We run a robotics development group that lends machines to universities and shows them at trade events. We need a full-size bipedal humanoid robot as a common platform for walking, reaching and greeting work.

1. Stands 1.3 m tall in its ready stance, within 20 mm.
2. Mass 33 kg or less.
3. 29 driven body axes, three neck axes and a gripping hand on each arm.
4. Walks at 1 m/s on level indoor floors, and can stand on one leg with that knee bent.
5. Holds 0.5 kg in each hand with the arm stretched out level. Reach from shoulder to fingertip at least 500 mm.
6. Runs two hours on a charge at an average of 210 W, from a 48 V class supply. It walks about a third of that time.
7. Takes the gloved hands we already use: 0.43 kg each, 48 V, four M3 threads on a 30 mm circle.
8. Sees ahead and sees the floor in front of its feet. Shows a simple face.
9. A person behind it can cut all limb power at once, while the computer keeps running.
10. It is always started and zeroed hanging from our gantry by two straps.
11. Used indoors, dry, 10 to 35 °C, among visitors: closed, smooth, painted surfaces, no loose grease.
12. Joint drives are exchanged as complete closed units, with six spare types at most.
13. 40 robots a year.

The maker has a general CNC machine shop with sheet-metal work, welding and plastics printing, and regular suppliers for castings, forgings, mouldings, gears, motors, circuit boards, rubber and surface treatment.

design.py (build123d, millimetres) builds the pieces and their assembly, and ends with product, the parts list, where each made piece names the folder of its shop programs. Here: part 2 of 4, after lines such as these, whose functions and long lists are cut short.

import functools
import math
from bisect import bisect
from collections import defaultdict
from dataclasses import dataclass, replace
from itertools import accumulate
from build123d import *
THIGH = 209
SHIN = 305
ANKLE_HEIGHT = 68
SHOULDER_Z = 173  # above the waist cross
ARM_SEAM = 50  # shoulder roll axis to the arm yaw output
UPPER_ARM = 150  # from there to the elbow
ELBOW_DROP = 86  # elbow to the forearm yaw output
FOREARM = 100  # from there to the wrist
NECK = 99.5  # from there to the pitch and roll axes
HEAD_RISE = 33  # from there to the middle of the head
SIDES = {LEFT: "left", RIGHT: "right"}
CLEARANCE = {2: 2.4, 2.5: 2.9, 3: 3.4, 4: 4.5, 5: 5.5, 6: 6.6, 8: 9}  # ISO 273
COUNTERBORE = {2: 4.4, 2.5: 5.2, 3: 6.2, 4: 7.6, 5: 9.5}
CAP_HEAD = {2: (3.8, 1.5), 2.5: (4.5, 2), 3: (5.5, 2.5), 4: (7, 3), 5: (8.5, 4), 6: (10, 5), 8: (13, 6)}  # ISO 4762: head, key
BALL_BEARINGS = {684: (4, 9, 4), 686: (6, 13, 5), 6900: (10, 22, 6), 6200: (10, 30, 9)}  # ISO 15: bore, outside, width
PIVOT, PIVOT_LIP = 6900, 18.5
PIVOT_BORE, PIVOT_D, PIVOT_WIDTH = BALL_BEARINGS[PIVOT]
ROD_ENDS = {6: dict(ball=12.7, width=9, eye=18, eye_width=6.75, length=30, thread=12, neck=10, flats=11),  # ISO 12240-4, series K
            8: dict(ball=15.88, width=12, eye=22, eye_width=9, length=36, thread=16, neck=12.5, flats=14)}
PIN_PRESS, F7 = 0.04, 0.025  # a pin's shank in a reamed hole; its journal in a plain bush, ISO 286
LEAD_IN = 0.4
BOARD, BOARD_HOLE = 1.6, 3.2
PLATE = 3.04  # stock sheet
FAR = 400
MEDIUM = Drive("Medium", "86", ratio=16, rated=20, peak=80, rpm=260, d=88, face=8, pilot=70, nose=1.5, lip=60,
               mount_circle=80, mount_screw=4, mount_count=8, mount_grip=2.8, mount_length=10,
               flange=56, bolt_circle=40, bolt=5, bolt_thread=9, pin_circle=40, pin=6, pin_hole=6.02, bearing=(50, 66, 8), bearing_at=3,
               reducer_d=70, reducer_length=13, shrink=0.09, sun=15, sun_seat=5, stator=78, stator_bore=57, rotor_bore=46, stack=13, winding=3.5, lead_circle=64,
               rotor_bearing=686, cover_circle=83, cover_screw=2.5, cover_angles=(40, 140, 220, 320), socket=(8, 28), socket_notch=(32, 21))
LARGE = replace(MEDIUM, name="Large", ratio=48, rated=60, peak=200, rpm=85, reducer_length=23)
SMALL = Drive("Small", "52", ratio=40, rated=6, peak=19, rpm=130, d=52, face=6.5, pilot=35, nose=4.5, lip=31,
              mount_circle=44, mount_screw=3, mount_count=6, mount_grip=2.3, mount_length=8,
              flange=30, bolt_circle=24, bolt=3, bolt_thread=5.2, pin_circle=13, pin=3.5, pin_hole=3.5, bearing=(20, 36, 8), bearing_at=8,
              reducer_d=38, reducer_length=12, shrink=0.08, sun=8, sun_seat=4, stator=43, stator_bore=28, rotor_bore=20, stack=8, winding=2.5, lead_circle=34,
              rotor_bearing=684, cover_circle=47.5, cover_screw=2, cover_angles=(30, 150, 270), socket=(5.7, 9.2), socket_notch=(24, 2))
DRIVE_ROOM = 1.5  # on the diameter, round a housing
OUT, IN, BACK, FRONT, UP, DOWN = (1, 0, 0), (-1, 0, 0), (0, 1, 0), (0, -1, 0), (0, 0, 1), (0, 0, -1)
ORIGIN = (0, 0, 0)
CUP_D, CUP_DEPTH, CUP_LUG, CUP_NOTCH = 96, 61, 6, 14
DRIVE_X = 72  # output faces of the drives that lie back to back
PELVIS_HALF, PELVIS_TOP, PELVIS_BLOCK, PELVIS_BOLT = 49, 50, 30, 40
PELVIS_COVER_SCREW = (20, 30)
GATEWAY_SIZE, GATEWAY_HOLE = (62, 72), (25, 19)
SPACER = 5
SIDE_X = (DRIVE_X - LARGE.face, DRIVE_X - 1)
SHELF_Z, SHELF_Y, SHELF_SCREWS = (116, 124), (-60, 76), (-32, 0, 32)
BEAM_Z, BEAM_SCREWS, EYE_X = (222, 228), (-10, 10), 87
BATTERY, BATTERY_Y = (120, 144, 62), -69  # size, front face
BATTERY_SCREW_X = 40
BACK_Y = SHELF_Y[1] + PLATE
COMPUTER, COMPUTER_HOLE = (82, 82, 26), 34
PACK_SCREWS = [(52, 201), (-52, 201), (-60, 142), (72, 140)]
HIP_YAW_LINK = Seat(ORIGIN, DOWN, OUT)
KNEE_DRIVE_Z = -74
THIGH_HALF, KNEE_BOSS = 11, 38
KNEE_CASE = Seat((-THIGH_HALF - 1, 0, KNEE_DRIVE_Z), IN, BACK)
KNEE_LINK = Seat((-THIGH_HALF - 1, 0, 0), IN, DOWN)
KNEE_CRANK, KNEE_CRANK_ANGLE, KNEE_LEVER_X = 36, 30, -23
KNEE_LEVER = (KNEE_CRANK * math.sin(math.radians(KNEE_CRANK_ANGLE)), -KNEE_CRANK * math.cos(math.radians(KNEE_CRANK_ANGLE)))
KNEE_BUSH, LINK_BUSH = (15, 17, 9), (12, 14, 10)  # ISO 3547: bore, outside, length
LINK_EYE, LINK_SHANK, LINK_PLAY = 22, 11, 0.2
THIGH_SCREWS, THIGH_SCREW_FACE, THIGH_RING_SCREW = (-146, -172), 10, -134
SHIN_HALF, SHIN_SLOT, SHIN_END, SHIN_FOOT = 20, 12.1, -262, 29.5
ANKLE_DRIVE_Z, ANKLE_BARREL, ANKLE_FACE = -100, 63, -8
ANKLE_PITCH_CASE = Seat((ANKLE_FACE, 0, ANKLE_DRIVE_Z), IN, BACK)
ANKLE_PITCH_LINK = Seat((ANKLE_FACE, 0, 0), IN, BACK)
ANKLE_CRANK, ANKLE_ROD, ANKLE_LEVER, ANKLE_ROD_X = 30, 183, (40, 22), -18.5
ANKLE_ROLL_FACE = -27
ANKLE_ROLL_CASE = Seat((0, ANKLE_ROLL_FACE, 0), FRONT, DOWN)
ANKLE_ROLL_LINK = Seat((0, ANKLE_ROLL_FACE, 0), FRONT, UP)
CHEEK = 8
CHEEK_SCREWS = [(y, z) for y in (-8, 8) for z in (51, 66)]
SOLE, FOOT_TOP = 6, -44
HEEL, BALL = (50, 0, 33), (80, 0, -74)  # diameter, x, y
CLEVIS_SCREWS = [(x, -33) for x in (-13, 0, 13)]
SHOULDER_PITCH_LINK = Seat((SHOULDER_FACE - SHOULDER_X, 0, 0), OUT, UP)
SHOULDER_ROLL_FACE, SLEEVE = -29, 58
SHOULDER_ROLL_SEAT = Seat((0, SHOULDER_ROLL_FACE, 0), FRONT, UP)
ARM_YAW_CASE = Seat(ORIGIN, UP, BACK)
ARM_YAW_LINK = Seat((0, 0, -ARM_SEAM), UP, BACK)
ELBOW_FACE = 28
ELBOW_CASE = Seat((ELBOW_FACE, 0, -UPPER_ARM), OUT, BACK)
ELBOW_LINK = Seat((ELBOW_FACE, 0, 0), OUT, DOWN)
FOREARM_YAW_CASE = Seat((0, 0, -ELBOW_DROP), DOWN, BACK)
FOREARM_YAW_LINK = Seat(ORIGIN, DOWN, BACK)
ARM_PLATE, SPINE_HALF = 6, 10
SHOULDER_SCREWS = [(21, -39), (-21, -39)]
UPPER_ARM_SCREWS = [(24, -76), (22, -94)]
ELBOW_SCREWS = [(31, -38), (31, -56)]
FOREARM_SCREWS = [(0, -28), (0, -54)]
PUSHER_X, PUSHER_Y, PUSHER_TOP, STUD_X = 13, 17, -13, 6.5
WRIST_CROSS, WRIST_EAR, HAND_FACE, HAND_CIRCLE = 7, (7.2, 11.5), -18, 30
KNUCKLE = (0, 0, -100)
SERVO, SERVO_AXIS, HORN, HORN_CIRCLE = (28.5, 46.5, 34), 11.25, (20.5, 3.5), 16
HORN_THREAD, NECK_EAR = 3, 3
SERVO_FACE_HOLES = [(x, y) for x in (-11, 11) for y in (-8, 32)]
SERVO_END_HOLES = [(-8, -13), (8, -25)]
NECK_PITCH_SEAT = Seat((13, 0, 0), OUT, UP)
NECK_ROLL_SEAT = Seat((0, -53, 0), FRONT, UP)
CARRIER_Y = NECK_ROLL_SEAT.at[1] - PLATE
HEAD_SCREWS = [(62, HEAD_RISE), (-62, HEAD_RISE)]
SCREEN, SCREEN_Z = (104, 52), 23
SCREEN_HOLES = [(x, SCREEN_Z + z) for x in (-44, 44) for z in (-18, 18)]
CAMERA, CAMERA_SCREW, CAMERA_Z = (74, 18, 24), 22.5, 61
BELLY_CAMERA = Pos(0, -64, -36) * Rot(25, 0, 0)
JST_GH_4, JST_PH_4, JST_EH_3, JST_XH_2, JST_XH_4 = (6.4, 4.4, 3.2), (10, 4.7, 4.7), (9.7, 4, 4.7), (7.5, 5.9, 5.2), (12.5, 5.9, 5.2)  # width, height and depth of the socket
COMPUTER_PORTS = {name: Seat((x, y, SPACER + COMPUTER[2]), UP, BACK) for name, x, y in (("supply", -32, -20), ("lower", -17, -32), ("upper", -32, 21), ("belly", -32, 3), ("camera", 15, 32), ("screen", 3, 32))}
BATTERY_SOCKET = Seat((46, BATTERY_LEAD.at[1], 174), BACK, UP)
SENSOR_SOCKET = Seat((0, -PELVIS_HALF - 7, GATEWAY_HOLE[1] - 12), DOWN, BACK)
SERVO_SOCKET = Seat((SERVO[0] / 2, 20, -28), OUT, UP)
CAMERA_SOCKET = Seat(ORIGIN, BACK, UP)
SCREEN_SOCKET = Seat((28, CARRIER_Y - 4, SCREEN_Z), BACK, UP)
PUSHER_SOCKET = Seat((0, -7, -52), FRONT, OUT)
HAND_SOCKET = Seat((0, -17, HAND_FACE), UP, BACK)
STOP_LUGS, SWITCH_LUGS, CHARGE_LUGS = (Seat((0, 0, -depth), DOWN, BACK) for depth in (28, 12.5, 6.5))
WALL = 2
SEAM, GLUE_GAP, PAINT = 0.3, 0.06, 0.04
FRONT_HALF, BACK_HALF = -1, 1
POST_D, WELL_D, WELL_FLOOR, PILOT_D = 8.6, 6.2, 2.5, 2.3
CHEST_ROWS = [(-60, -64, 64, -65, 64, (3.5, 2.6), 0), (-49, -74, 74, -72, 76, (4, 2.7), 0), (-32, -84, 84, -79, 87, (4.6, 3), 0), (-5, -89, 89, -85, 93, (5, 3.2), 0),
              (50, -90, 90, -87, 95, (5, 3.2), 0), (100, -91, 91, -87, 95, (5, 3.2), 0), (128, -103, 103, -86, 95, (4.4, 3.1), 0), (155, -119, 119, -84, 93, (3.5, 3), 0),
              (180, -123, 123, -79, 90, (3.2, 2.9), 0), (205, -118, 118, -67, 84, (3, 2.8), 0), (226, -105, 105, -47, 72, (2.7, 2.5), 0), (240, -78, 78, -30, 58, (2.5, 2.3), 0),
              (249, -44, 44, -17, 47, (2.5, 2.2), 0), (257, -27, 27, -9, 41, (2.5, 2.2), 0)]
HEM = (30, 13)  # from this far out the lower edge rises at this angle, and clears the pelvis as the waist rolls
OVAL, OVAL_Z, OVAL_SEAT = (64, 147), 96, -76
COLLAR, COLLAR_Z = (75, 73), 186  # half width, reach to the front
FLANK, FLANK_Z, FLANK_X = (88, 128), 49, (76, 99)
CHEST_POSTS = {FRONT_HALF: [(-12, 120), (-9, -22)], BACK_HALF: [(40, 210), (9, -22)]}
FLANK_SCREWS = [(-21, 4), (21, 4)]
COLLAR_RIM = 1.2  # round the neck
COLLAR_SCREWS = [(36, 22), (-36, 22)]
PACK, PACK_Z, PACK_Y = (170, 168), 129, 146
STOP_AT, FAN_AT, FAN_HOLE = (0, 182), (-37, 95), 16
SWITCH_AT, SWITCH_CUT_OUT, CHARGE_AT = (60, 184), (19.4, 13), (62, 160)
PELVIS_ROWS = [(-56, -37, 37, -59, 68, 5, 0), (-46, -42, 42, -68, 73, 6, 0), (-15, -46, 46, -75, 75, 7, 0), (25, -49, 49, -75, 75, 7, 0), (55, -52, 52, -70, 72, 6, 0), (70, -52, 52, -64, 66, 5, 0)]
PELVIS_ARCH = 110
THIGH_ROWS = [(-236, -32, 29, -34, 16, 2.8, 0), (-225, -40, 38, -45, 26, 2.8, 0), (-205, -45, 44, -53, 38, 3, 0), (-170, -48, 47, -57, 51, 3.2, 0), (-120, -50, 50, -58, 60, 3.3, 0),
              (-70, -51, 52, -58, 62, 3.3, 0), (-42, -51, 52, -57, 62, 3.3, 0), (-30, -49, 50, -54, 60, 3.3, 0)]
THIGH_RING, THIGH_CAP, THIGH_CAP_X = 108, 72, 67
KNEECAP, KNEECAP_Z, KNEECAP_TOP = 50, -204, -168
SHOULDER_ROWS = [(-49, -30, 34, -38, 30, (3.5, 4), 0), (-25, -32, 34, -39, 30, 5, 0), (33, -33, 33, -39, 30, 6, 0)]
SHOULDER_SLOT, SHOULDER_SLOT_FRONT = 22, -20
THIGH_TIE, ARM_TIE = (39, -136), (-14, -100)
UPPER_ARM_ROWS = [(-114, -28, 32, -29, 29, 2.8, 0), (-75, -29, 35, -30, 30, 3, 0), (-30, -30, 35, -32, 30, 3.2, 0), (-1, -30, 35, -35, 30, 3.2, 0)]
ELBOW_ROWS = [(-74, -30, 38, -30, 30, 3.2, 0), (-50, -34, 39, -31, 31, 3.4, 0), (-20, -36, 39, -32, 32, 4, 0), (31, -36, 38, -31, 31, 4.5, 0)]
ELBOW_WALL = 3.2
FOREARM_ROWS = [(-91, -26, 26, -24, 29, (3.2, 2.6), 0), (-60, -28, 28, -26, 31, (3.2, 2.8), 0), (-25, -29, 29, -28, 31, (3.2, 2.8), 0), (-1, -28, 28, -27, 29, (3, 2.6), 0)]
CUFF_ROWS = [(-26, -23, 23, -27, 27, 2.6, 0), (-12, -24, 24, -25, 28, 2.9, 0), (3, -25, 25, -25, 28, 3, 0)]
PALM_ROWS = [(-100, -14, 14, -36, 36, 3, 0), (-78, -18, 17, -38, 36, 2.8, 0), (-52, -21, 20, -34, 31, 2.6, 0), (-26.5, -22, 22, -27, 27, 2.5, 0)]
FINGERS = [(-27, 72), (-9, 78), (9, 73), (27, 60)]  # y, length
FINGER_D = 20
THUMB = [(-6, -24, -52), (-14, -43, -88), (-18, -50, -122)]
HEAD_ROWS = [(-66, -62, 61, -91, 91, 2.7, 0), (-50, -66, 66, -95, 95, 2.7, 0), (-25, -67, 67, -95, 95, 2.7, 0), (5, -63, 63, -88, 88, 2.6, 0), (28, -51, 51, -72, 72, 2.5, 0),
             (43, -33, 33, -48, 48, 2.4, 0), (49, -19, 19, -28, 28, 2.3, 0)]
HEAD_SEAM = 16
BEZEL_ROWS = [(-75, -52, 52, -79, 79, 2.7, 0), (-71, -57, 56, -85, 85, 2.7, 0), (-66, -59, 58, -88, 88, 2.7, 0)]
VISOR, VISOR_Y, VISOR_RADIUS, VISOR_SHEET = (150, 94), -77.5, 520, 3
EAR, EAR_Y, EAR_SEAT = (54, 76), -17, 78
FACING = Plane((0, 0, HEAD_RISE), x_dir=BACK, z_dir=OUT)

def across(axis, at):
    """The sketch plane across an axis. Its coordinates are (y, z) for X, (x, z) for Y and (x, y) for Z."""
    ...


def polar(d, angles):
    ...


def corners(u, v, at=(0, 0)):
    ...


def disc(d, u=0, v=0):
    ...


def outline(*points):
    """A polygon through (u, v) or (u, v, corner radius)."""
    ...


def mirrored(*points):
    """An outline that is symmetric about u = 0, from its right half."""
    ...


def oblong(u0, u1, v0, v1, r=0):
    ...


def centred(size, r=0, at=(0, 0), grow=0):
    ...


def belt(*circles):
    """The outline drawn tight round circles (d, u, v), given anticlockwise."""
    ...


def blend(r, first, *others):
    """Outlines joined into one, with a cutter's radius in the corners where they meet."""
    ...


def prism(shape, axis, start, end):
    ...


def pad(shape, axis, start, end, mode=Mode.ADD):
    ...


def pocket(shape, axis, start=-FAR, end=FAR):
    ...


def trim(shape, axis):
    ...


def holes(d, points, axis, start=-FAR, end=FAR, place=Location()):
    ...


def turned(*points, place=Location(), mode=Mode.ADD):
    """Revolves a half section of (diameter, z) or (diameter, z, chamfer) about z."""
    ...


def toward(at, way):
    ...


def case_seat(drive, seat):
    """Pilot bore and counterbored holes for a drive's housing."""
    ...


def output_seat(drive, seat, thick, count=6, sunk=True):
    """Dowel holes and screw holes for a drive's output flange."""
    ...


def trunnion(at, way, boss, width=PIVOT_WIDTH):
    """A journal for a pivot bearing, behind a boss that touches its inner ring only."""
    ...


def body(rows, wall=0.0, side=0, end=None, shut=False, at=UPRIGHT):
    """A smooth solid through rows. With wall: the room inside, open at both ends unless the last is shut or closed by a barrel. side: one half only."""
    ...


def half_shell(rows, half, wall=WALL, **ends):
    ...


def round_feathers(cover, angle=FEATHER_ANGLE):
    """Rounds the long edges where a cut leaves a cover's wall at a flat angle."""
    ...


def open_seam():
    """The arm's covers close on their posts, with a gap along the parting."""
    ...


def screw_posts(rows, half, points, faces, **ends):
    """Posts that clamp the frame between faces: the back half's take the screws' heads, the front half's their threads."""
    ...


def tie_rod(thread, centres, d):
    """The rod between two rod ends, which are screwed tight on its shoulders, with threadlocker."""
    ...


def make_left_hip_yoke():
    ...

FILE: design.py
@functools.cache
def make_left_thigh():
    w, knee = THIGH_HALF, (KNEE_BOSS, 0, -THIGH)
    with BuildPart() as thigh:
        pad(blend(7, belt((98, 0, KNEE_DRIVE_Z), (50, 0, -135)), belt((48, 0, -135), knee), mirrored((25, -40), (25, -16, 20), (28, -7))), "X", -w, w)
        pad(disc(MEDIUM.flange), "Z", -7, 0)
        pocket(disc(LARGE.d + DRIVE_ROOM, 0, KNEE_DRIVE_Z), "X", LARGE.face - w - 1, FAR)
        case_seat(LARGE, KNEE_CASE)
        output_seat(MEDIUM, HIP_YAW_LINK, 7, count=4, sunk=False)
        for way in (1, -1):
            holes(POST_D + 1, [(0, z) for z in THIGH_SCREWS], "Y", way * THIGH_SCREW_FACE, way * FAR)
        holes(KNEE_BUSH[1], [(0, -THIGH)], "X")
        holes(15.5, [(0, sum(THIGH_SCREWS) / 2)], "X")
        holes(CLEARANCE[3], [(0, z) for z in THIGH_SCREWS], "Y")
        holes(3, [(0, THIGH_RING_SCREW)], "X", w - 8, w)
    return thigh.part


def make_knee_crank():
    with BuildPart() as crank:
        pad(belt((54, 0, 0), (LINK_EYE, 0, -KNEE_CRANK)), "X", KNEE_LEVER_X, KNEE_LINK.at[0])
        output_seat(LARGE, KNEE_LINK, KNEE_LINK.at[0] - KNEE_LEVER_X)
        holes(LINK_SHANK, [(0, -KNEE_CRANK)], "X")
    return crank.part


def make_knee_link():
    length = THIGH + KNEE_DRIVE_Z
    with BuildPart() as link:
        pad(blend(10, disc(LINK_EYE), oblong(-6.5, 6.5, -length, 0), disc(LINK_EYE, 0, -length)), "X", -LINK_BUSH[2] / 2, LINK_BUSH[2] / 2)
        holes(LINK_BUSH[1], [(0, 0), (0, -length)], "X")
    return link.part


def make_knee_pin():
    d, ear, end = KNEE_BUSH[0], SHIN_SLOT - SHIN_HALF, -2 * SHIN_HALF
    with BuildPart() as pin:
        turned((0, 3), (21, 3, 0.8), (21, 0), (d + PIN_PRESS, 0), (d + PIN_PRESS, ear + 0.5), (d - F7, ear), (d - F7, end, 0.8), (0, end))
        holes(6, [(0, 0)], "Z", end, end + 13)
    return pin.part


def make_link_pin():
    d, length = LINK_BUSH[0] - F7, LINK_BUSH[2] + 2 * LINK_PLAY
    with BuildPart() as pin:
        turned((0, length + 3), (17, length + 3, 0.8), (17, length), (d, length), (d, 0), (LINK_SHANK + PIN_PRESS, 0), (LINK_SHANK + PIN_PRESS, -10.5, LEAD_IN), (0, -10.5))
    return pin.part


@functools.cache
def make_left_shin():
    w, r, z = SHIN_HALF, KNEE_BOSS / 2, ANKLE_DRIVE_Z
    side = outline((r, r, r), (-r, r, r), (-r, -170, 60), (-15, SHIN_END), (14, SHIN_END), (17, -170, 60), (14, -45, 30), (r, -20, 30))
    with BuildPart() as shin:
        pad(blend(10, side, disc(ANKLE_BARREL, 0, z)), "X", -SHIN_FOOT, SHIN_FOOT)
        trim(mirrored((w, r + 1), (w, -212, 20), (SHIN_FOOT, -231), (SHIN_FOOT, SHIN_END)), "Y")
        pad(disc(ANKLE_BARREL, 0, z), "X", 0, 37)
        pad(outline((0, 0), (r, 0), (r, -13, 8), (29, -22, 9), (29, -38, 9), (14, -47, 8), (15.2, -95), (0, -95)), "X", -w, -SHIN_SLOT)
        pad(disc(20, *KNEE_LEVER), "X", KNEE_LEVER_X, -w)
        pocket(oblong(-SHIN_SLOT, SHIN_SLOT, -50, 50, 7), "Y")
        pocket(disc(SMALL.d + DRIVE_ROOM, 0, z), "X", ANKLE_FACE + SMALL.face, FAR)
        pocket(outline((-27, z - 27, 27), (5, z - 27, 7), (60, z - 72), (60, z + 42), (5, z + 42, 7), (-27, z + 18, 27)), "X", -FAR, ANKLE_FACE + 1)
        for way in (1, -1):
            pocket(outline((-15, -138, 5), (-13, -208, 5), (11, -208, 5), (12, -138, 5)), "X", way * 2, way * FAR)
            holes(4, [(y, v - SHIN) for y, v in CHEEK_SCREWS], "X", way * (SHIN_FOOT - 9), way * SHIN_FOOT)
        case_seat(SMALL, ANKLE_PITCH_CASE)
        holes(KNEE_BUSH[0], [(0, 0)], "X")
        holes(LINK_SHANK, [KNEE_LEVER], "X", KNEE_LEVER_X, -SHIN_SLOT)
    return shin.part


def make_ankle_cheek():
    with BuildPart() as cheek:
        pad(mirrored((16, -16, 16), (16, 30, 60), (14, 73, 5)), "X", SHIN_FOOT, SHIN_FOOT + CHEEK)
        holes(PIVOT_D, [(0, 0)], "X", SHIN_FOOT, SHIN_FOOT + PIVOT_WIDTH + 0.5)
        holes(PIVOT_LIP, [(0, 0)], "X")
        holes(CLEARANCE[4], CHEEK_SCREWS, "X")
        holes(COUNTERBORE[4], CHEEK_SCREWS, "X", SHIN_FOOT + 2.8, FAR)
    return cheek.part


def make_ankle_crank():
    with BuildPart() as crank:
        pad(belt((34, 0, 0), (14, ANKLE_CRANK, 0)), "X", ANKLE_FACE - ARM_PLATE, ANKLE_FACE)
        output_seat(SMALL, ANKLE_PITCH_LINK, ARM_PLATE)
        holes(6, [(ANKLE_CRANK, 0)], "X")
    return crank.part


def make_ankle_rod():
    return tie_rod(6, ANKLE_ROD, 9.525)


@functools.cache
def make_left_ankle_cross():
    w, (y, z) = SLEEVE / 2, ANKLE_LEVER
    with BuildPart() as cross:
        pad(outline((-w, -w, 16), (w, -w, 16), (w, w, 16), (-w, w)), "Y", ANKLE_ROLL_FACE + 1, 10)
        pad(outline((0, z - 7), (y + 7, z - 7, 7), (y + 7, z + 7, 7), (0, z + 7)), "X", -w, ANKLE_ROD_X - ROD_ENDS[6]["width"] / 2)
        pocket(disc(SMALL.d + DRIVE_ROOM), "Y", ANKLE_ROLL_FACE + SMALL.face, FAR)
        case_seat(SMALL, ANKLE_ROLL_CASE)
        holes(6, [ANKLE_LEVER], "X")
        for way in (OUT, IN):
            trunnion(Vector(way) * w, way, 1)
    return cross.part


def make_foot_clevis():
    face = ANKLE_ROLL_FACE
    with BuildPart() as clevis:
        pad(outline((-20, FOOT_TOP), (20, FOOT_TOP), (20, 20, 20), (-20, 20, 20)), "Y", face - 12, face)
        pocket(outline((-16.5, -28, 5), (16.5, -28, 5), (16.5, 16.5, 16.5), (-16.5, 16.5, 16.5)), "Y", face - 12, face - 7)
        output_seat(SMALL, ANKLE_ROLL_LINK, 7)
        holes(5, CLEVIS_SCREWS, "Z", FOOT_TOP, FOOT_TOP + 11)
    return clevis.part


def make_foot():
    under = SOLE - ANKLE_HEIGHT
    with BuildPart() as foot:
        pad(belt(HEEL, BALL), "Z", under, 0)
        trim(outline((-120, under), (70, under), (70, FOOT_TOP), (-40, FOOT_TOP), (-40, FOOT_TOP + 4), (-62, FOOT_TOP + 4, 80), (-120, FOOT_TOP - 7)), "X")
        pocket(outline((-23, -20, 6), (23, -20, 6), (17, 48, 14), (-17, 48, 14)), "Z", under + 4, 0)
        for way in (1, -1):
            pocket(outline((way * 2.5, -46, 5), (way * 31, -46, 5), (way * 34, -72, 5), (way * 2.5, -72, 5)), "Z", under + 5, 0)
            pocket(outline((way * 2.5, -77, 5), (way * 35, -77, 5), (way * 25, -101, 14), (way * 2.5, -109, 5)), "Z", under + 5, 0)
        holes(CLEARANCE[5], CLEVIS_SCREWS, "Z")
        holes(COUNTERBORE[5], CLEVIS_SCREWS, "Z", under, FOOT_TOP - 11)
    return foot.part


def make_sole():
    with BuildPart() as sole:
        pad(belt(HEEL, BALL), "Z", 0, SOLE)
    return sole.part


# ---------------------------------------------------------------- arm
@functools.cache
def make_left_shoulder_bracket():
    face = SHOULDER_PITCH_LINK.at[0]
    with BuildPart() as bracket:
        pad(disc(MEDIUM.flange), "X", face, face + 7)
        pad(blend(3.3, oblong(face, face + 7, -22, 22), oblong(face, 0, -14, 14), disc(SLEEVE)), "Y", -SPINE_HALF, SPINE_HALF)
        pad(disc(SLEEVE), "Y", SHOULDER_ROLL_FACE + 1, -SPINE_HALF)
        pocket(disc(SMALL.d + 1), "Y", SHOULDER_ROLL_FACE + SMALL.face, FAR)
        case_seat(SMALL, SHOULDER_ROLL_SEAT)
        output_seat(MEDIUM, SHOULDER_PITCH_LINK, 80, count=4)  # the front counterbores run on through the sleeve, for the driver
    return bracket.part


def make_shoulder_link():
    face, floor = SHOULDER_ROLL_FACE, -ARM_SEAM
    with BuildPart() as link:
        pad(outline((-17, floor), (17, floor), (17, 17, 17), (-17, 17, 17)), "Y", face - ARM_PLATE, face)
        pad(oblong(-17, 17, face, 18), "Z", floor, floor + ARM_PLATE)
        pad(outline((-17, floor), (17, floor), (25.5, -42, 3), (25.5, -34, 3), (-25.5, -34, 3), (-25.5, -42, 3)), "Y", 14.5, 18)
        output_seat(SMALL, SHOULDER_ROLL_SEAT, ARM_PLATE)
        output_seat(SMALL, ARM_YAW_LINK, ARM_PLATE)
        holes(CLEARANCE[3], SHOULDER_SCREWS, "Y")
    return link.part


@functools.cache
def make_left_upper_arm():
    seat, under = (ELBOW_FACE - SMALL.face, ELBOW_FACE - 1), -SMALL.face
    with BuildPart() as arm:
        pad(blend(7, oblong(-SPINE_HALF, SPINE_HALF, -UPPER_ARM, under), disc(55, 0, -UPPER_ARM)), "X", 10, 32)
        trim(outline((26.8, 0), (26.8, -68, 7), (15, -74, 3), (15, -104, 5), (seat[0], -118, 7), (seat[0], -180), (seat[1], -180), (seat[1], -104, 20), (32, -72, 20), (32, 0)), "Y")
        pad(belt((54, 0, 0), (2, 31, -SPINE_HALF), (2, 31, SPINE_HALF)), "Z", under, -1)
        case_seat(SMALL, ARM_YAW_CASE)
        case_seat(SMALL, ELBOW_CASE)
        holes(CLEARANCE[3], UPPER_ARM_SCREWS, "Y")
    return arm.part


def make_elbow_link():
    face, floor = ELBOW_FACE, SMALL.face - ELBOW_DROP
    with BuildPart() as link:
        pad(blend(10, disc(34), oblong(-SPINE_HALF, SPINE_HALF, floor, 0)), "X", face, face + ARM_PLATE)
        pad(belt((54, 0, 0), (2, face + ARM_PLATE - 1, -SPINE_HALF), (2, face + ARM_PLATE - 1, SPINE_HALF)), "Z", 1 - ELBOW_DROP, floor)
        output_seat(SMALL, ELBOW_LINK, ARM_PLATE)
        case_seat(SMALL, FOREARM_YAW_CASE)
        holes(3.1, ELBOW_SCREWS, "Y")
    return link.part


def make_forearm():
    near, far = WRIST_EAR
    with BuildPart() as forearm:
        pad(mirrored((5.5, -ARM_PLATE), (5.5, -68, 10), (far, -82, 6), (far, -110), (near, -110), (near, 14 - FOREARM, 3.5)), "Y", -5.5, 5.5)
        trim(outline((-5.5, 0), (-5.5, -FOREARM - 5.5, 5.5), (5.5, -FOREARM - 5.5, 5.5), (5.5, 0)), "X")
        pad(disc(34), "Z", -ARM_PLATE, 0)
        pad(outline((0, -ARM_PLATE), (0, PUSHER_TOP - 4), (PUSHER_Y + 4, PUSHER_TOP - 4, 4), (PUSHER_Y + 4, -ARM_PLATE)), "X", -2.5, 2.5)
        pad(disc(6.4, PUSHER_Y, PUSHER_TOP), "X", -STUD_X, STUD_X)
        output_seat(SMALL, FOREARM_YAW_LINK, ARM_PLATE, count=4, sunk=False)
        holes(3, [(PUSHER_Y, PUSHER_TOP)], "X")
        holes(3.03, [(0, -FOREARM)], "X")
        holes(CLEARANCE[3], FOREARM_SCREWS, "Y")
    return forearm.part


def make_wrist_cross():
    with BuildPart() as cross:
        pad(centred((2 * WRIST_CROSS, 2 * WRIST_CROSS), 3), "Z", -3.5, 3.5)
        for axis in "XY":
            holes(2.98, [(0, 0)], axis)
    return cross.part


def make_hand_plate():
    near, far = WRIST_EAR
    with BuildPart() as plate:
        pad(disc(44), "Z", HAND_FACE, HAND_FACE + 3)
        pad(outline((-4.5, HAND_FACE), (4.5, HAND_FACE), (4.5, 4.5, 4.5), (-4.5, 4.5, 4.5)), "Y", -far, -near)
        pad(outline((near, HAND_FACE), (PUSHER_Y + 4, HAND_FACE), (PUSHER_Y + 4, 4, 3), (near, 4)), "X", -STUD_X, STUD_X)
        pocket(centred((12, 16), 3.5, (0, HAND_SOCKET.at[1] - 4.5)), "Z")
        holes(3.03, [(0, 0)], "Y")
        holes(3, [(PUSHER_Y, 0)], "X")
        holes(CLEARANCE[3], polar(HAND_CIRCLE, range(45, 360, 90)), "Z")
    return plate.part


# ---------------------------------------------------------------- neck
def horn_points():
    return polar(HORN_CIRCLE, range(45, 360, 90))


def make_neck_post():
    face = NECK_PITCH_SEAT.at[0]
    with BuildPart() as post:
        pad(disc(21), "Z", 0, 6)
        pad(oblong(-13, face + NECK_EAR, -13, 13, 3), "Z", 6, NECK - 32)
        pad(outline((-8.5, NECK - 32), (8.5, NECK - 32), (8.5, NECK + 9, 4), (-8.5, NECK + 9, 4)), "X", face, face + NECK_EAR)
        holes(21, [(0, 0)], "Z", 12 - HORN_THREAD, FAR)
        holes(CLEARANCE[2], horn_points(), "Z")
        holes(CLEARANCE[2], [(u, NECK + v) for u, v in horn_points()], "X")
    return post.part


def servo_tie_points():
    return [tuple((seat.place() * Pos(x, 0, z)).position)[:2] for seat in (NECK_PITCH_SEAT, NECK_ROLL_SEAT) for x, z in SERVO_END_HOLES]


def make_servo_tie():
    with BuildPart() as tie:
        pad(oblong(-19, 14, -46, 14, 4), "Z", 0, PLATE)
        holes(CLEARANCE[2.5], servo_tie_points(), "Z")
    return tie.part


def make_head_carrier():
    with BuildPart() as carrier:
        pad(mirrored((14, -13, 6), (50, -2, 6), (70, HEAD_RISE, 8), (52, 50, 10), (30, CAMERA_Z + 7, 6)), "Y", CARRIER_Y, CARRIER_Y + PLATE)
        pocket(oblong(20, 37, 12, 36, 4), "Y")  # the screen's plug
        pocket(oblong(-10, 10, CAMERA_Z - 7, 90, 3), "Y")  # the camera's plug
        holes(CLEARANCE[2], horn_points(), "Y")
        holes(CLEARANCE[3], [*HEAD_SCREWS, *SCREEN_HOLES, (CAMERA_SCREW, CAMERA_Z), (-CAMERA_SCREW, CAMERA_Z)], "Y")
    return carrier.part


# ---------------------------------------------------------------- covers
def collar_cut(grow):
    half, reach = COLLAR
    return prism(outline((-half - grow, -reach - grow, 60), (half + grow, -reach - grow, 60), (half + grow, 52 + grow, 45), (-half - grow, 52 + grow, 45)), "Z", COLLAR_Z - grow, FAR)


def chest_half(half):
    half_shell(CHEST_ROWS, half)
    within = body(CHEST_ROWS, WALL / 2)
    points, hem = CHEST_POSTS[half], CHEST_ROWS[0][0]
    for way in (1, -1):  # posts to the torso sides
        for p in points:
            add(within & prism(disc(POST_D + 1, *p), "X", way * SIDE_X[1], way * FAR))
        holes(WELL_D, points, "X", way * (SIDE_X[1] + WELL_FLOOR), way * FAR)
        pocket(oblong(way * 90, way * 102, -44, -14, 2), "Z", 200, FAR)  # strap slot
        pocket(outline((way * HEM[0], hem), (way * (HEM[0] + 100), hem + 100 * math.tan(math.radians(HEM[1]))), (way * (HEM[0] + 100), hem - 5), (way * HEM[0], hem - 5)), "Y")
    holes(CLEARANCE[3], points, "X", -SIDE_X[1] - WELL_FLOOR, SIDE_X[1] + WELL_FLOOR)
    pocket(disc(CUP_D + 2, 0, SHOULDER_Z), "X")
    pocket(centred(FLANK, 16, (0, FLANK_Z), SEAM), "X")
    holes(13, [(EYE_X, 0), (-EYE_X, 0)], "Z", 215, FAR)
    add(collar_cut(SEAM), mode=Mode.SUBTRACT)


def make_chest_cover():
    oval = lambda grow: centred(OVAL, OVAL[0] / 2, (0, OVAL_Z), grow)
    socket = lambda grow, back: BELLY_CAMERA * prism(centred(CAMERA, CAMERA[1] / 2, grow=grow), "Y", -60, back)
    with BuildPart() as cover:
        chest_half(FRONT_HALF)
        within = body(CHEST_ROWS, WALL / 2)
        add(within & prism(oval(7), "Y", -FAR, OVAL_SEAT + WALL))
        pocket(oval(SEAM), "Y", -FAR, OVAL_SEAT)
        loft([across("Y", -83) * oval(0), across("Y", -89) * oval(8)], mode=Mode.SUBTRACT)
        add(within & socket(WALL + SEAM, 3))
        add(socket(SEAM, 0), mode=Mode.SUBTRACT)
        holes(CLEARANCE[3], [(CAMERA_SCREW, 0), (-CAMERA_SCREW, 0)], "Y", -1, 4, BELLY_CAMERA)
        add(BELLY_CAMERA * prism(centred((18, 12), 3), "Y", -1, 4), mode=Mode.SUBTRACT)
        round_feathers(cover, 52)  # the strap slots too
    return cover.part


def make_back_cover():
    with BuildPart() as cover:
        chest_half(BACK_HALF)
        pocket(centred(PACK, 12, (0, PACK_Z), -4), "Y", 50, FAR)
        pocket(oblong(-60, 60, -90, -34, 14), "Y")
        pocket(oblong(30, 68, SHOULDER_Z - 22, SHOULDER_Z - 2, 6), "X")  # arm cables
        round_feathers(cover)
    return cover.part


def make_oval_panel():
    with BuildPart() as panel:
        add(body(CHEST_ROWS, 1.5, FRONT_HALF))
        pad(centred(OVAL, OVAL[0] / 2, (0, OVAL_Z)), "Y", -FAR, OVAL_SEAT, Mode.INTERSECT)
    return panel.part


def make_collar():
    with BuildPart() as collar:
        add(body(CHEST_ROWS))
        add(body(CHEST_ROWS, WALL) & prism(centred((FAR, FAR)), "Z", 0, CHEST_ROWS[-1][0] - COLLAR_RIM), mode=Mode.SUBTRACT)
        add(collar_cut(0), mode=Mode.INTERSECT)
        within = body(CHEST_ROWS, WALL / 2)
        for p in COLLAR_SCREWS:
            add(within & prism(disc(POST_D + 1, *p), "Z", BEAM_Z[1], FAR))
        holes(WELL_D, COLLAR_SCREWS, "Z", BEAM_Z[1] + WELL_FLOOR, FAR)
        holes(CLEARANCE[3], COLLAR_SCREWS, "Z")
        pocket(mirrored((24.5, -7, 12), (24.5, 39, 20)), "Z")
        pocket(oblong(-12, 12, 30, 48, 5), "Z")  # head cable
        round_feathers(collar)
    return collar.part


def make_flank_panel():
    rim = lambda x, grow: across("X", x) * centred(FLANK, 16, (0, FLANK_Z), grow)
    root, top = FLANK_X
    with BuildPart() as panel:
        loft([rim(root, 0), rim(top - 7, 0), rim(top, -9)], ruled=True)
        loft([rim(root, -WALL), rim(top - 8, -WALL), rim(top - WALL, -10)], ruled=True, mode=Mode.SUBTRACT)
        pocket(oblong(-60, 60, 14, 130), "X", 0, DRIVE_X + 11)  # the waist crank swings here
        for p in FLANK_SCREWS:
            pad(disc(POST_D + 1, *p), "X", SIDE_X[1], top - 1)
        holes(WELL_D, FLANK_SCREWS, "X", top - 4, FAR)
        holes(CLEARANCE[3], FLANK_SCREWS, "X")
    return panel.part


def make_backpack():
    rim = lambda y, grow: across("Y", y) * centred(PACK, 14, (0, PACK_Z), grow)
    with BuildPart() as pack:
        loft([rim(50, 0), rim(PACK_Y - 6, 0), rim(PACK_Y, -6)], ruled=True)
        loft([rim(50, -WALL), rim(PACK_Y - 7, -WALL), rim(PACK_Y - WALL, -7)], ruled=True, mode=Mode.SUBTRACT)
        add(Pos(0, 1, 0) * body(CHEST_ROWS, side=BACK_HALF), mode=Mode.SUBTRACT)
        for p in PACK_SCREWS:  # posts, switches, charging socket, fan and vents
            pad(disc(POST_D + 1, *p), "Y", BACK_Y, PACK_Y)
        holes(WELL_D, PACK_SCREWS, "Y", BACK_Y + WELL_FLOOR, FAR)
        holes(CLEARANCE[3], [*PACK_SCREWS, *corners(FAN_HOLE, FAN_HOLE, FAN_AT)], "Y")
        holes(16.4, [STOP_AT], "Y")
        holes(12.4, [CHARGE_AT], "Y")  # GX12
        pocket(centred(SWITCH_CUT_OUT, 0, SWITCH_AT), "Y")
        pocket(oblong(-6, 26, 50, 130, 5), "Z", 0, PACK_Z - PACK[1] / 2 + 2 * WALL)  # trunk cable
        for x in (FAN_AT[0], -FAN_AT[0]):
            for k in range(-2, 3):
                pocket(centred((24, 3.5), 1.5, (x, FAN_AT[1] + 6.5 * k)), "Y")
        round_feathers(pack)
    return pack.part


def pelvis_half_cover(half):
    half_shell(PELVIS_ROWS, half, shut=True)
    x, y = PELVIS_COVER_SCREW
    pocket(outline((-PELVIS_ARCH / 2, -90), (PELVIS_ARCH / 2, -90), (PELVIS_ARCH / 2, 56, 50), (-PELVIS_ARCH / 2, 56, 50)), "X")
    add(body(PELVIS_ROWS, WALL / 2) & prism(oblong(-x - 6, x + 6, half * (y - 6), half * 90, 4), "Z", -PELVIS_HALF - WELL_FLOOR, -PELVIS_HALF))
    holes(CUP_D + 1, [(0, 0)], "Z", 40, FAR)
    holes(CLEARANCE[3], [(x, half * y), (-x, half * y)], "Z", -FAR, 0)


def make_pelvis_front_cover():
    with BuildPart() as cover:
        pelvis_half_cover(FRONT_HALF)
        round_feathers(cover)
    return cover.part


def make_pelvis_back_cover():
    with BuildPart() as cover:
        pelvis_half_cover(BACK_HALF)
        pocket(oblong(-21, 21, 46, 66, 3), "Z", -PELVIS_HALF - WELL_FLOOR, -PELVIS_HALF)
        pocket(oblong(-28, 28, 18, 90, 6), "Y")
    return cover.part


def tie_bridge(x, z, y, lean=0):
    """Two slots for a cable tie, square to a wall that leans by that angle."""
    for way in (1, -1):
        add(Pos(x, y, z) * Rot(0, 0, -lean) * prism(centred((2, 4), 0.8, (3.5 * way, 0)), "Y", -8, FAR), mode=Mode.SUBTRACT)


def thigh_ring_outline(grow):
    return blend(4, disc(THIGH_RING + 2 * grow, 0, KNEE_DRIVE_Z), oblong(-16 - grow, 16 + grow, THIGH_RING_SCREW - 9 - grow, KNEE_DRIVE_Z, 3))


@functools.cache
def thigh_cover(half):
    with BuildPart() as cover:
        half_shell(THIGH_ROWS, half)
        screw_posts(THIGH_ROWS, half, [(0, z) for z in THIGH_SCREWS], (-THIGH_SCREW_FACE, THIGH_SCREW_FACE))
        pocket(thigh_ring_outline(SEAM), "X", 28, FAR)
        pocket(outline((-40, -243), (8, -222, 40), (52, -168, 40), (70, -120), (90, -250)), "X")
        if half == BACK_HALF:
            add(body(THIGH_ROWS, WALL / 2) & prism(oblong(3.5, 60, THIGH_SCREWS[1] - 2, THIGH_SCREWS[0] + 2), "Y", 25, 28))
            pocket(oblong(-41, 29, -280, -122, 8), "Y", 28, FAR)  # the folded shin lies here
            pocket(oblong(-41, 29, -280, -190, 8), "Y")
            pocket(outline((-5, -217), (11, -217), (33, -187), (60, -280), (-5, -280)), "X", -FAR, -30)  # the wall ends before it runs thin
            tie_bridge(*THIGH_TIE, 47, lean=50)
        else:
            cap = lambda grow: prism(centred((KNEECAP, 200), KNEECAP / 2, (0, KNEECAP_Z + 100 - KNEECAP / 2), grow), "Y", -90, -5)
            add((cap(1) - cap(-1) & prism(centred((FAR, FAR)), "Z", -FAR, KNEECAP_TOP)) - body(THIGH_ROWS, 0.9), mode=Mode.SUBTRACT)
        round_feathers(cover)
    return cover.part


@functools.cache
def make_left_thigh_ring():
    axis, bore = toward((0, 0, KNEE_DRIVE_Z), OUT), LARGE.d + 0.5
    with BuildPart() as ring:
        turned((THIGH_RING - 4, 29), (THIGH_RING, 29), (THIGH_RING, 47), (96, 60), (THIGH_CAP + 3, THIGH_CAP_X), (56, THIGH_CAP_X), (56, THIGH_CAP_X - WALL), (THIGH_CAP, THIGH_CAP_X - WALL),
               (bore, 59), (bore, 46), (THIGH_RING - 4, 38), place=axis)
        pad(oblong(-16, 16, THIGH_RING_SCREW - 9, KNEE_DRIVE_Z - 50, 3), "X", 44, 50)
        pad(disc(POST_D + 1, 0, THIGH_RING_SCREW), "X", THIGH_HALF, 45)
        holes(WELL_D, [(0, THIGH_RING_SCREW)], "X", THIGH_HALF + WELL_FLOOR, FAR)
        holes(CLEARANCE[3], [(0, THIGH_RING_SCREW)], "X")
        pocket(oblong(-FAR, FAR, -26, 0), "X")
        pocket(oblong(47, 61, KNEE_DRIVE_Z - 16, KNEE_DRIVE_Z + 16, 3), "Y", 30, FAR)  # the knee drive's plugs
        round_feathers(ring)
    return ring.part


def make_thigh_cap():
    with BuildPart() as cap:
        turned((0, 0), (THIGH_CAP, 0), (THIGH_CAP, 4, 1.2), (THIGH_CAP - 6, 4), (THIGH_CAP - 8, 3), (0, 3))
    return cap.part


@functools.cache
def shoulder_cover(half):
    crown = dict(end=(SHOULDER_ROWS[-1][0], "z"))
    with BuildPart() as cover:
        half_shell(SHOULDER_ROWS, half, **crown)
        open_seam()
        screw_posts(SHOULDER_ROWS, half, SHOULDER_SCREWS, (14.5, 18), **crown)
        pocket(oblong(SHOULDER_SLOT_FRONT, SHOULDER_SLOT / 2, -4, 60, 4), "X")
        pocket(oblong(-SHOULDER_SLOT / 2, SHOULDER_SLOT / 2, -24, 20, 4), "X", -FAR, 0)
        if half == BACK_HALF:
            holes(SMALL.d + 3, [(0, 0)], "Y")  # the roll drive's plugs
    return cover.part


@functools.cache
def upper_arm_cover(half):
    with BuildPart() as cover:
        half_shell(UPPER_ARM_ROWS, half)
        open_seam()
        screw_posts(UPPER_ARM_ROWS, half, UPPER_ARM_SCREWS, (-SPINE_HALF, SPINE_HALF))
        if half == BACK_HALF:
            pocket(oblong(-13, 13, -60, -44, 4), "Y")  # the yaw drive's plugs
            tie_bridge(*ARM_TIE, 28)
        else:
            pocket(outline((-6, -115), (-40, -94), (-40, -115)), "X")  # room for the bent elbow
    return cover.part


@functools.cache
def elbow_cover(half):
    crown = dict(end=(ELBOW_ROWS[-1][0], "y"))
    with BuildPart() as cover:
        half_shell(ELBOW_ROWS, half, ELBOW_WALL, **crown)
        open_seam()
        screw_posts(ELBOW_ROWS, half, ELBOW_SCREWS, (-SPINE_HALF, SPINE_HALF), **crown)
        if half == BACK_HALF:
            pocket(outline((-31, 60), (-31, -20, 6), (-15, -42, 4), (15, -42, 4), (28, -20, 6), (28, 60)), "Y", 14, FAR)  # plugs
            pocket(oblong(-31, 28, 0, 60), "Y")
        else:
            pocket(outline((-31, 60), (-31, -8), (-20, -29, 10), (28, -29, 2), (28, 60)), "Y")
        pocket(oblong(-19, 19, -90, -44, 8), "X", -FAR, 0)
    return cover.part


def forearm_cover(half):
    with BuildPart() as cover:
        half_shell(FOREARM_ROWS, half)
        open_seam()
        screw_posts(FOREARM_ROWS, half, FOREARM_SCREWS, (-5.5, 5.5))
        for way in (1, -1):
            pocket(mirrored((17, 5), (9, -32, 8)), "X", way * 15, way * FAR)
        pocket(oblong(-15, 15, -74, -59, 7) if half == FRONT_HALF else oblong(-8, 8, -14, 10, 4), "Y")
    return cover.part


def make_forearm_front_cover():
    return forearm_cover(FRONT_HALF)


def make_forearm_back_cover():
    return forearm_cover(BACK_HALF)


def ear_outline(grow=0):
    return centred(EAR, EAR[0] / 2, (EAR_Y, HEAD_RISE), grow)


def head_half(half):
    add(body(HEAD_ROWS, at=FACING))
    add(body(HEAD_ROWS, WALL, shut=True, at=FACING), mode=Mode.SUBTRACT)
    pocket(centred((FAR, FAR)), "Y", HEAD_SEAM, -half * FAR)
    pocket(oblong(-27, 31, -33, 33, 16), "Z", -FAR, -2)

def make_head_front():
    face = HEAD_ROWS[0][0]
    with BuildPart() as shell:
        head_half(FRONT_HALF)
        within = body(HEAD_ROWS, WALL / 2, at=FACING)
        add(within & prism(centred((FAR, FAR)), "Y", face, face + WALL))
        pocket(oblong(-54, 54, -5, CAMERA_Z + 11, 6), "Y", face, face + WALL)
        for p in HEAD_SCREWS:
            pad(disc(POST_D, *p), "Y", face, CARRIER_Y)
        holes(PILOT_D, HEAD_SCREWS, "Y", face, CARRIER_Y)
        for way in (1, -1):
            add(within & prism(oblong(face, HEAD_SEAM, -FAR, FAR), "X", way * (EAR_SEAT - WALL), way * FAR))
            pocket(ear_outline(SEAM), "X", way * EAR_SEAT, way * FAR)
    return shell.part


def make_head_back():
    with BuildPart() as shell:
        head_half(BACK_HALF)
        screw_posts(HEAD_ROWS, BACK_HALF, HEAD_SCREWS, (CARRIER_Y, CARRIER_Y + PLATE), at=FACING)
    return shell.part


def make_ear():
    with BuildPart() as ear:
        add(body(HEAD_ROWS, at=FACING))
        pad(ear_outline(), "X", EAR_SEAT, FAR, Mode.INTERSECT)
    return ear.part


def visor_outline(grow=0):
    return centred(VISOR, 43, (0, HEAD_RISE), grow)


def visor_drum(depth):
    return prism(disc(2 * (VISOR_RADIUS - depth), 0, VISOR_Y + VISOR_RADIUS), "Z", -FAR, FAR)


def make_bezel():
    with BuildPart() as bezel:
        add(body(BEZEL_ROWS, at=FACING))
        add(prism(visor_outline(SEAM), "Y", VISOR_Y - 1, 0) - visor_drum(VISOR_SHEET + 2 * GLUE_GAP), mode=Mode.SUBTRACT)
        pocket(visor_outline(-4), "Y")
    return bezel.part


def make_visor():
    with BuildPart() as visor:
        pad(visor_outline(), "Y", VISOR_Y - 1, 0)
        add(visor_drum(0), mode=Mode.INTERSECT)
        add(visor_drum(VISOR_SHEET), mode=Mode.SUBTRACT)
        pocket(centred(CAMERA, CAMERA[1] / 2, (0, CAMERA_Z), SEAM), "Y")
    return visor.part


def make_left_thigh_front_cover():
    return thigh_cover(FRONT_HALF)


def make_left_thigh_back_cover():
    return thigh_cover(BACK_HALF)


def make_left_shoulder_front_cover():
    return shoulder_cover(FRONT_HALF)


def make_left_shoulder_back_cover():
    return shoulder_cover(BACK_HALF)


def make_left_upper_arm_front_cover():
    return upper_arm_cover(FRONT_HALF)


def make_left_upper_arm_back_cover():
    return upper_arm_cover(BACK_HALF)


def make_left_elbow_front_cover():
    return elbow_cover(FRONT_HALF)


def make_left_elbow_back_cover():
    return elbow_cover(BACK_HALF)


# ---------------------------------------------------------------- right-hand pieces
def make_right_hip_yoke():
    return mirror(make_left_hip_yoke(), Plane.YZ)


def make_right_thigh():
    return mirror(make_left_thigh(), Plane.YZ)


def make_right_shin():
    return mirror(make_left_shin(), Plane.YZ)


def make_right_ankle_cross():
    return mirror(make_left_ankle_cross(), Plane.YZ)


def make_right_shoulder_bracket():
    return mirror(make_left_shoulder_bracket(), Plane.YZ)


def make_right_upper_arm():
    return mirror(make_left_upper_arm(), Plane.YZ)


def make_right_thigh_ring():
    return mirror(make_left_thigh_ring(), Plane.YZ)


def make_right_thigh_front_cover():
    return mirror(make_left_thigh_front_cover(), Plane.YZ)


def make_right_thigh_back_cover():
    return mirror(make_left_thigh_back_cover(), Plane.YZ)


def make_right_shoulder_front_cover():
    return mirror(make_left_shoulder_front_cover(), Plane.YZ)


def make_right_shoulder_back_cover():
    return mirror(make_left_shoulder_back_cover(), Plane.YZ)


def make_right_upper_arm_front_cover():
    return mirror(make_left_upper_arm_front_cover(), Plane.YZ)


def make_right_upper_arm_back_cover():
    return mirror(make_left_upper_arm_back_cover(), Plane.YZ)


def make_right_elbow_front_cover():
    return mirror(make_left_elbow_front_cover(), Plane.YZ)


def make_right_elbow_back_cover():
    return mirror(make_left_elbow_back_cover(), Plane.YZ)


# ---------------------------------------------------------------- bought parts
def socket(seat, size):
    add(seat.place() * prism(centred(size), "Z", -size[2], 0), mode=Mode.SUBTRACT)


def cap_screw(d, length):
    head, key = CAP_HEAD[d]
    with BuildPart() as screw:
        turned((0, d), (head, d, d / 12), (head, 0), (d, 0), (d, -length), (0, -length))
        pocket(outline(*polar(key / math.cos(math.pi / 6), range(0, 360, 60))), "Z", d * 0.45, d)
    return screw.part


def tapping_screw(length):
    with BuildPart() as screw:
        turned((0, 2.4), (5.5, 2.4, 1), (5.5, 0), (2.9, 0), (2.9, 2.3 - length), (0.6, -length), (0, -length))
        for size in ((3, 0.7), (0.7, 3)):
            pocket(centred(size), "Z", 1, 3)
    return screw.part


def flanged_bush(bore, outside, length, flange):
    wall = (outside - bore) / 2
    with BuildPart() as bush:
        turned((bore, wall, 0.5), (flange, wall), (flange, 0), (outside + PIN_PRESS, 0), (outside + PIN_PRESS, wall - length, 0.3), (bore, wall - length))
    return bush.part


def round_pin(d, length):
    with BuildPart() as pin:
        turned((0, 0), (d, 0, 0.2), (d, length, 0.2), (0, length))
    return pin.part


def ball_ring(size, outer):
    bore, outside, width = BALL_BEARINGS[size]
    split = bore + 0.32 * (outside - bore) + 0.2 * outer
    with BuildPart() as ring:
        turned((split, 0), (outside if outer else bore, 0, 0.15), (outside if outer else bore, width, 0.15), (split, width))
    return ring.part


def rod_end_body(size):
    """The ball's bore runs along x, the shank points down."""
    s = ROD_ENDS[size]
    with BuildPart() as end:
        pad(disc(s["eye"]), "X", -s["eye_width"] / 2, s["eye_width"] / 2)
        turned((0, -s["length"]), (s["neck"], -s["length"]), (s["neck"], -s["eye"] / 2 - 4), (s["eye_width"] - 1, 1.5 - s["eye"] / 2), (0, 1.5 - s["eye"] / 2))
        pad(outline(*polar(s["flats"] / math.cos(math.pi / 6), range(30, 390, 60))), "Z", -s["length"], 5 - s["length"])
        holes(size, [(0, 0)], "Z", -s["length"], s["thread"] - s["length"])
        for way in (1, -1):
            holes(0.7 * s["ball"] + 0.3 * s["eye"], [(0, 0)], "X", way * 0.44 * s["eye_width"], way * s["eye_width"])
        Sphere(s["ball"] / 2 + 0.03, rotation=(0, 90, 0), mode=Mode.SUBTRACT)
    return end.part


def rod_end_ball(size):
    s = ROD_ENDS[size]
    with BuildPart() as ball:
        Sphere(s["ball"] / 2, rotation=(0, 90, 0))
        pad(disc(s["eye"]), "X", -s["width"] / 2, s["width"] / 2, Mode.INTERSECT)
        holes(size, [(0, 0)], "X")
    return ball.part


def eye_bolt():
    with BuildPart() as bolt:
        turned((0, -6), (5, -6, 0.5), (5, 0), (11, 0), (11, 5), (7, 9), (6, 15), (0, 15))
        with Locations((0, 0, 22)):
            Torus(7.5, 2.2, rotation=(90, 0, 0))
    return bolt.part


def ball_socket():
    pad(disc(9), "X", -1.4, 1.4)
    Sphere(3.03, rotation=(0, 90, 0), mode=Mode.SUBTRACT)


def pusher_case():
    with BuildPart() as case:
        turned((0, -6), (14, -6, 2), (14, -64, 1), (5.1, -64), (5.1, -32), (0, -32))
        pad(oblong(-2.5, 2.5, -7, -3), "X", -1.4, 1.4)
        ball_socket()
        socket(PUSHER_SOCKET, JST_PH_4)
    return case.part


def pusher_rod():
    with BuildPart() as rod:
        turned((0, 7), (5, 7, 1), (5, 46, 0.5), (0, 46))
        pad(oblong(-1.6, 1.6, 3, 9), "X", -1.4, 1.4)
        ball_socket()
    return rod.part


def ball_stud():
    """The ball is the origin; the thread points down."""
    seat = STUD_X - PUSHER_X
    with BuildPart() as stud:
        Sphere(3)
        turned((0, 0), (2.6, 0), (2.6, seat + 2.2), (5, seat + 1.2), (5, seat), (3, seat), (3, seat - 5, 0.3), (0, seat - 5))
    return stud.part


def limb(points, d):
    """A finger or thumb through its joints."""
    path = Edge.make_spline([Vector(p) for p in points])
    steps = [(0, 1), (0.25, 1), (0.5, 0.98), (0.72, 0.95), (0.86, 0.9), (0.94, 0.72), (0.98, 0.5), (1, 0.25)]
    return Solid.make_loft([Wire.make_circle(d / 2 * f, Plane(path @ t, x_dir=(path % t).cross(Vector(BACK)), z_dir=path % t)) for t, f in steps])


@functools.cache
def gloved_palm():
    with BuildPart() as palm:
        add(body(PALM_ROWS))
        add(limb(THUMB, 23))
        pad(disc(42), "Z", -28, HAND_FACE)
        pad(disc(16, KNUCKLE[0], KNUCKLE[2]), "Y", -34, 34)
        pocket(disc(26.4, KNUCKLE[0], KNUCKLE[2]), "Y", -31.1, 31.1)
        pocket(outline((0, KNUCKLE[2]), (0, KNUCKLE[2] + 11), (-30, KNUCKLE[2] + 9), (-30, KNUCKLE[2])), "Y", -31.1, 31.1)
        pad(disc(5, KNUCKLE[0], KNUCKLE[2]), "Y", -33, 33)
        holes(3, polar(HAND_CIRCLE, range(45, 360, 90)), "Z", HAND_FACE - 7, HAND_FACE)
        socket(HAND_SOCKET, JST_GH_4)
    return palm.part


@functools.cache
def gloved_fingers():
    """The knuckle's axis runs along y through the origin."""
    with BuildPart() as fingers:
        pad(disc(26), "Y", -31, 31)
        for y, length in FINGERS:
            add(limb([(0, y * 0.75, -2), (1, y * 0.92, -length / 2), (-6, y * 0.88, -length)], FINGER_D))
        holes(5.1, [(0, 0)], "Y")
    return fingers.part


def glove_cuff():
    with BuildPart() as cuff:
        add(body(CUFF_ROWS))
        add(body(CUFF_ROWS, 1.5) & prism(centred((FAR, FAR)), "Z", HAND_FACE, 10), mode=Mode.SUBTRACT)
        holes(41, [(0, 0)], "Z")
    return cuff.part


def servo_case():
    (width, length, height), horn = SERVO, HORN[1]
    with BuildPart() as case:
        pad(oblong(-width / 2, width / 2, -SERVO_AXIS, length - SERVO_AXIS, 3), "Z", -horn - height, -horn)
        holes(8.1, [(0, 0)], "Z", -horn - 10, 0)
        holes(2.5, SERVO_FACE_HOLES, "Z", -horn - 6, 0)
        holes(2.5, SERVO_END_HOLES, "Y", length - SERVO_AXIS - 6, FAR)
        socket(SERVO_SOCKET, JST_EH_3)
    return case.part


def servo_horn():
    with BuildPart() as horn:
        turned((0, 0), (HORN[0], 0), (HORN[0], 0.1 - HORN[1]), (8, 0.1 - HORN[1]), (8, -HORN[1] - 9.9), (0, -HORN[1] - 9.9))
        holes(2, horn_points(), "Z")
    return horn.part


def depth_camera():
    """Its back lies on y = 0, and it looks along -y."""
    _, height, depth = CAMERA
    with BuildPart() as camera:
        pad(centred(CAMERA, height / 2), "Y", -depth, 0)
        pocket(centred(CAMERA, height / 2, grow=-2.5), "Y", -depth, 1 - depth)
        holes(7, [(x, 0) for x in (-25, -9, 9, 25)], "Y", -depth, 2 - depth)
        holes(3, [(CAMERA_SCREW, 0), (-CAMERA_SCREW, 0)], "Y", -7, 0)
        socket(CAMERA_SOCKET, JST_GH_4)
    return camera.part


def screen():
    with BuildPart() as part:
        pad(centred(SCREEN, 2, (0, SCREEN_Z)), "Y", CARRIER_Y - 10, CARRIER_Y - 4)
        for p in SCREEN_HOLES:
            pad(disc(6, *p), "Y", CARRIER_Y - 4, CARRIER_Y)
        holes(3, SCREEN_HOLES, "Y", CARRIER_Y - 7, CARRIER_Y)
        socket(SCREEN_SOCKET, JST_GH_4)
    return part.part


def battery():
    (width, length, height), front, floor = BATTERY, SHELF_Y[0], SHELF_Z[1]
    with BuildPart() as pack:
        pad(oblong(-width / 2, width / 2, floor, floor + height, 8), "Y", BATTERY_Y, BATTERY_Y + length)
        pad(oblong(-47, 47, SHELF_Z[0] - 1, floor + 2, 2), "Y", front - 3, front)
        holes(CLEARANCE[4], [(way * BATTERY_SCREW_X, sum(SHELF_Z) / 2) for way in (1, -1)], "Y")
        socket(BATTERY_SOCKET, JST_XH_4)
    return pack.part


def computer():
    feet = corners(COMPUTER_HOLE, COMPUTER_HOLE)
    with BuildPart() as box:
        pad(centred(COMPUTER, 5), "Z", SPACER, SPACER + COMPUTER[2])
        for p in feet:
            pad(disc(7, *p), "Z", 0, SPACER)
        for k in range(-4, 5):
            pocket(centred((2.5, 44), 0, (5 * k, 0)), "Z", COMPUTER[2], FAR)
        holes(CLEARANCE[3], feet, "Z")
        holes(COUNTERBORE[3], feet, "Z", SPACER + BOARD, FAR)
        for name, seat in COMPUTER_PORTS.items():
            socket(seat, JST_XH_2 if name == "supply" else JST_GH_4)
    return box.part


def inertial_sensor():
    x, z = GATEWAY_HOLE
    with BuildPart() as sensor:
        pad(centred((2 * x + 8, 24), 3, (0, z)), "Y", -PELVIS_HALF - 2.5, -PELVIS_HALF)
        pad(centred((36, 24), 2, (0, z)), "Y", -PELVIS_HALF - 14, -PELVIS_HALF)
        holes(CLEARANCE[3], [(x, z), (-x, z)], "Y")
        socket(SENSOR_SOCKET, JST_GH_4)
    return sensor.part


def tie_mount():
    with BuildPart() as mount:
        pad(mirrored((7, 0), (7, 1.5), (4, 4, 1)), "Y", -3.5, 3.5)
        pocket(oblong(-2.5, 2.5, 1, 2.7), "Y")
    return mount.part


def fan():
    with BuildPart() as part:
        pad(centred((40, 40), 3), "Z", 0, 10)
        holes(37.4, [(0, 0)], "Z")
        pad(disc(21), "Z", 0, 9)
        for k in range(7):
            pad(Rot(0, 0, k * 360 / 7) * oblong(9, 19.2, -1.5, 1.5), "Z", 0, 2)
        holes(2.3, corners(FAN_HOLE, FAN_HOLE), "Z")
    return part.part


def rocker_switch():
    with BuildPart() as switch:
        pad(mirrored((9.5, SWITCH_LUGS.at[2]), (9.5, -8), (10.2, -WALL - 0.15), (9.5, -WALL - 0.15), (9.5, 0)), "Y", -6.3, 6.3)
        pad(centred((21, 15), 1), "Z", 0, 2)
        pad(outline((-8, 2), (8, 2), (8, 5), (0, 3), (-8, 2.5)), "Y", -5, 5)
    return switch.part


def charging_socket():
    with BuildPart() as shell:
        turned((0, 2), (9.6, 2), (9.6, 9.5), (12, 9.5), (12, 0), (15, 0), (15, -2), (12, -2), (12, CHARGE_LUGS.at[2]), (0, CHARGE_LUGS.at[2]))
        for p in polar(5.4, (0, 180)):
            pad(disc(1, *p), "Z", 2, 8)
    return shell.part


def charging_socket_nut():
    with BuildPart() as nut:
        pad(outline(*polar(14 / math.cos(math.pi / 6), range(0, 360, 60))), "Z", 0, 2)
        holes(12, [(0, 0)], "Z")
    return nut.part


def stop_button():
    with BuildPart() as button:
        turned((0, 27), (30, 27, 4), (30, 13), (14, 13), (14, 5), (20, 5), (20, 0), (16, 0), (16, -9.5), (14.5, -9.5), (14.5, -28), (0, -28))
    return button.part


# ---------------------------------------------------------------- parts list, copies and order of assembly
PIECES, SHAPES, PLACES, BODIES = {}, {}, defaultdict(list), defaultdict(list)
JOINS, JOINTS, LOOPS, COUPLES, DRIVES, TOOLS, HARNESSES, ORDER = [], [], [], [], [], [], [], []
FRAME, UNITS = {}, {}
BLACK, WHITE, GREY, DARK = "black anodised", "#d5dfe0 paint", "#4b535c paint", "#24262b paint"
ALUMINIUM, STEEL, PRINTED = "aluminium 7075-T6", "alloy steel 42CrMo4", "PETG"


def made(name, material=ALUMINIUM, finish=BLACK):
    folder = name.lower().replace(" ", "_")
    PIECES[name], SHAPES[name] = {"folder": folder, "material": material, "finish": finish}, globals()["make_" + folder]
    return name


def handed(side, name, *looks):
    return made(f"{SIDES[side].title()} {name}", *looks)


def bought(name, sold_as, shape, *sizes, **facts):
    PIECES[name], SHAPES[name] = {"bought": sold_as, **facts}, functools.partial(shape, *sizes)
    return name


def thread(d, start, end, male=False):
    return {"male": male, "d": d, "pitch": {2: 0.4, 2.5: 0.45, 3: 0.5, 4: 0.7, 5: 0.8, 6: 1, 8: 1.25, 12: 1, 16: 1}[d], "from": list(start), "to": list(end)}


def tapped(d, points, axis, start, end):
    return [thread(d, *(across(axis, at).from_local_coords(p) for at in (start, end))) for p in points]


def point(frame, at=ORIGIN):
    return [round(v, 4) for v in (frame * Pos(*at)).position]


def way(frame, along):
    return [round(v, 6) for v in (frame * Pos(*along)).position - frame.position]


def copy(piece, place, link):
    PLACES[piece].append(place)
    BODIES[link].append(f"{piece}-{len(PLACES[piece])}")
    return BODIES[link][-1]


def copies(piece):
    shape = SHAPES[piece]()
    return [place * shape for place in PLACES[piece]]
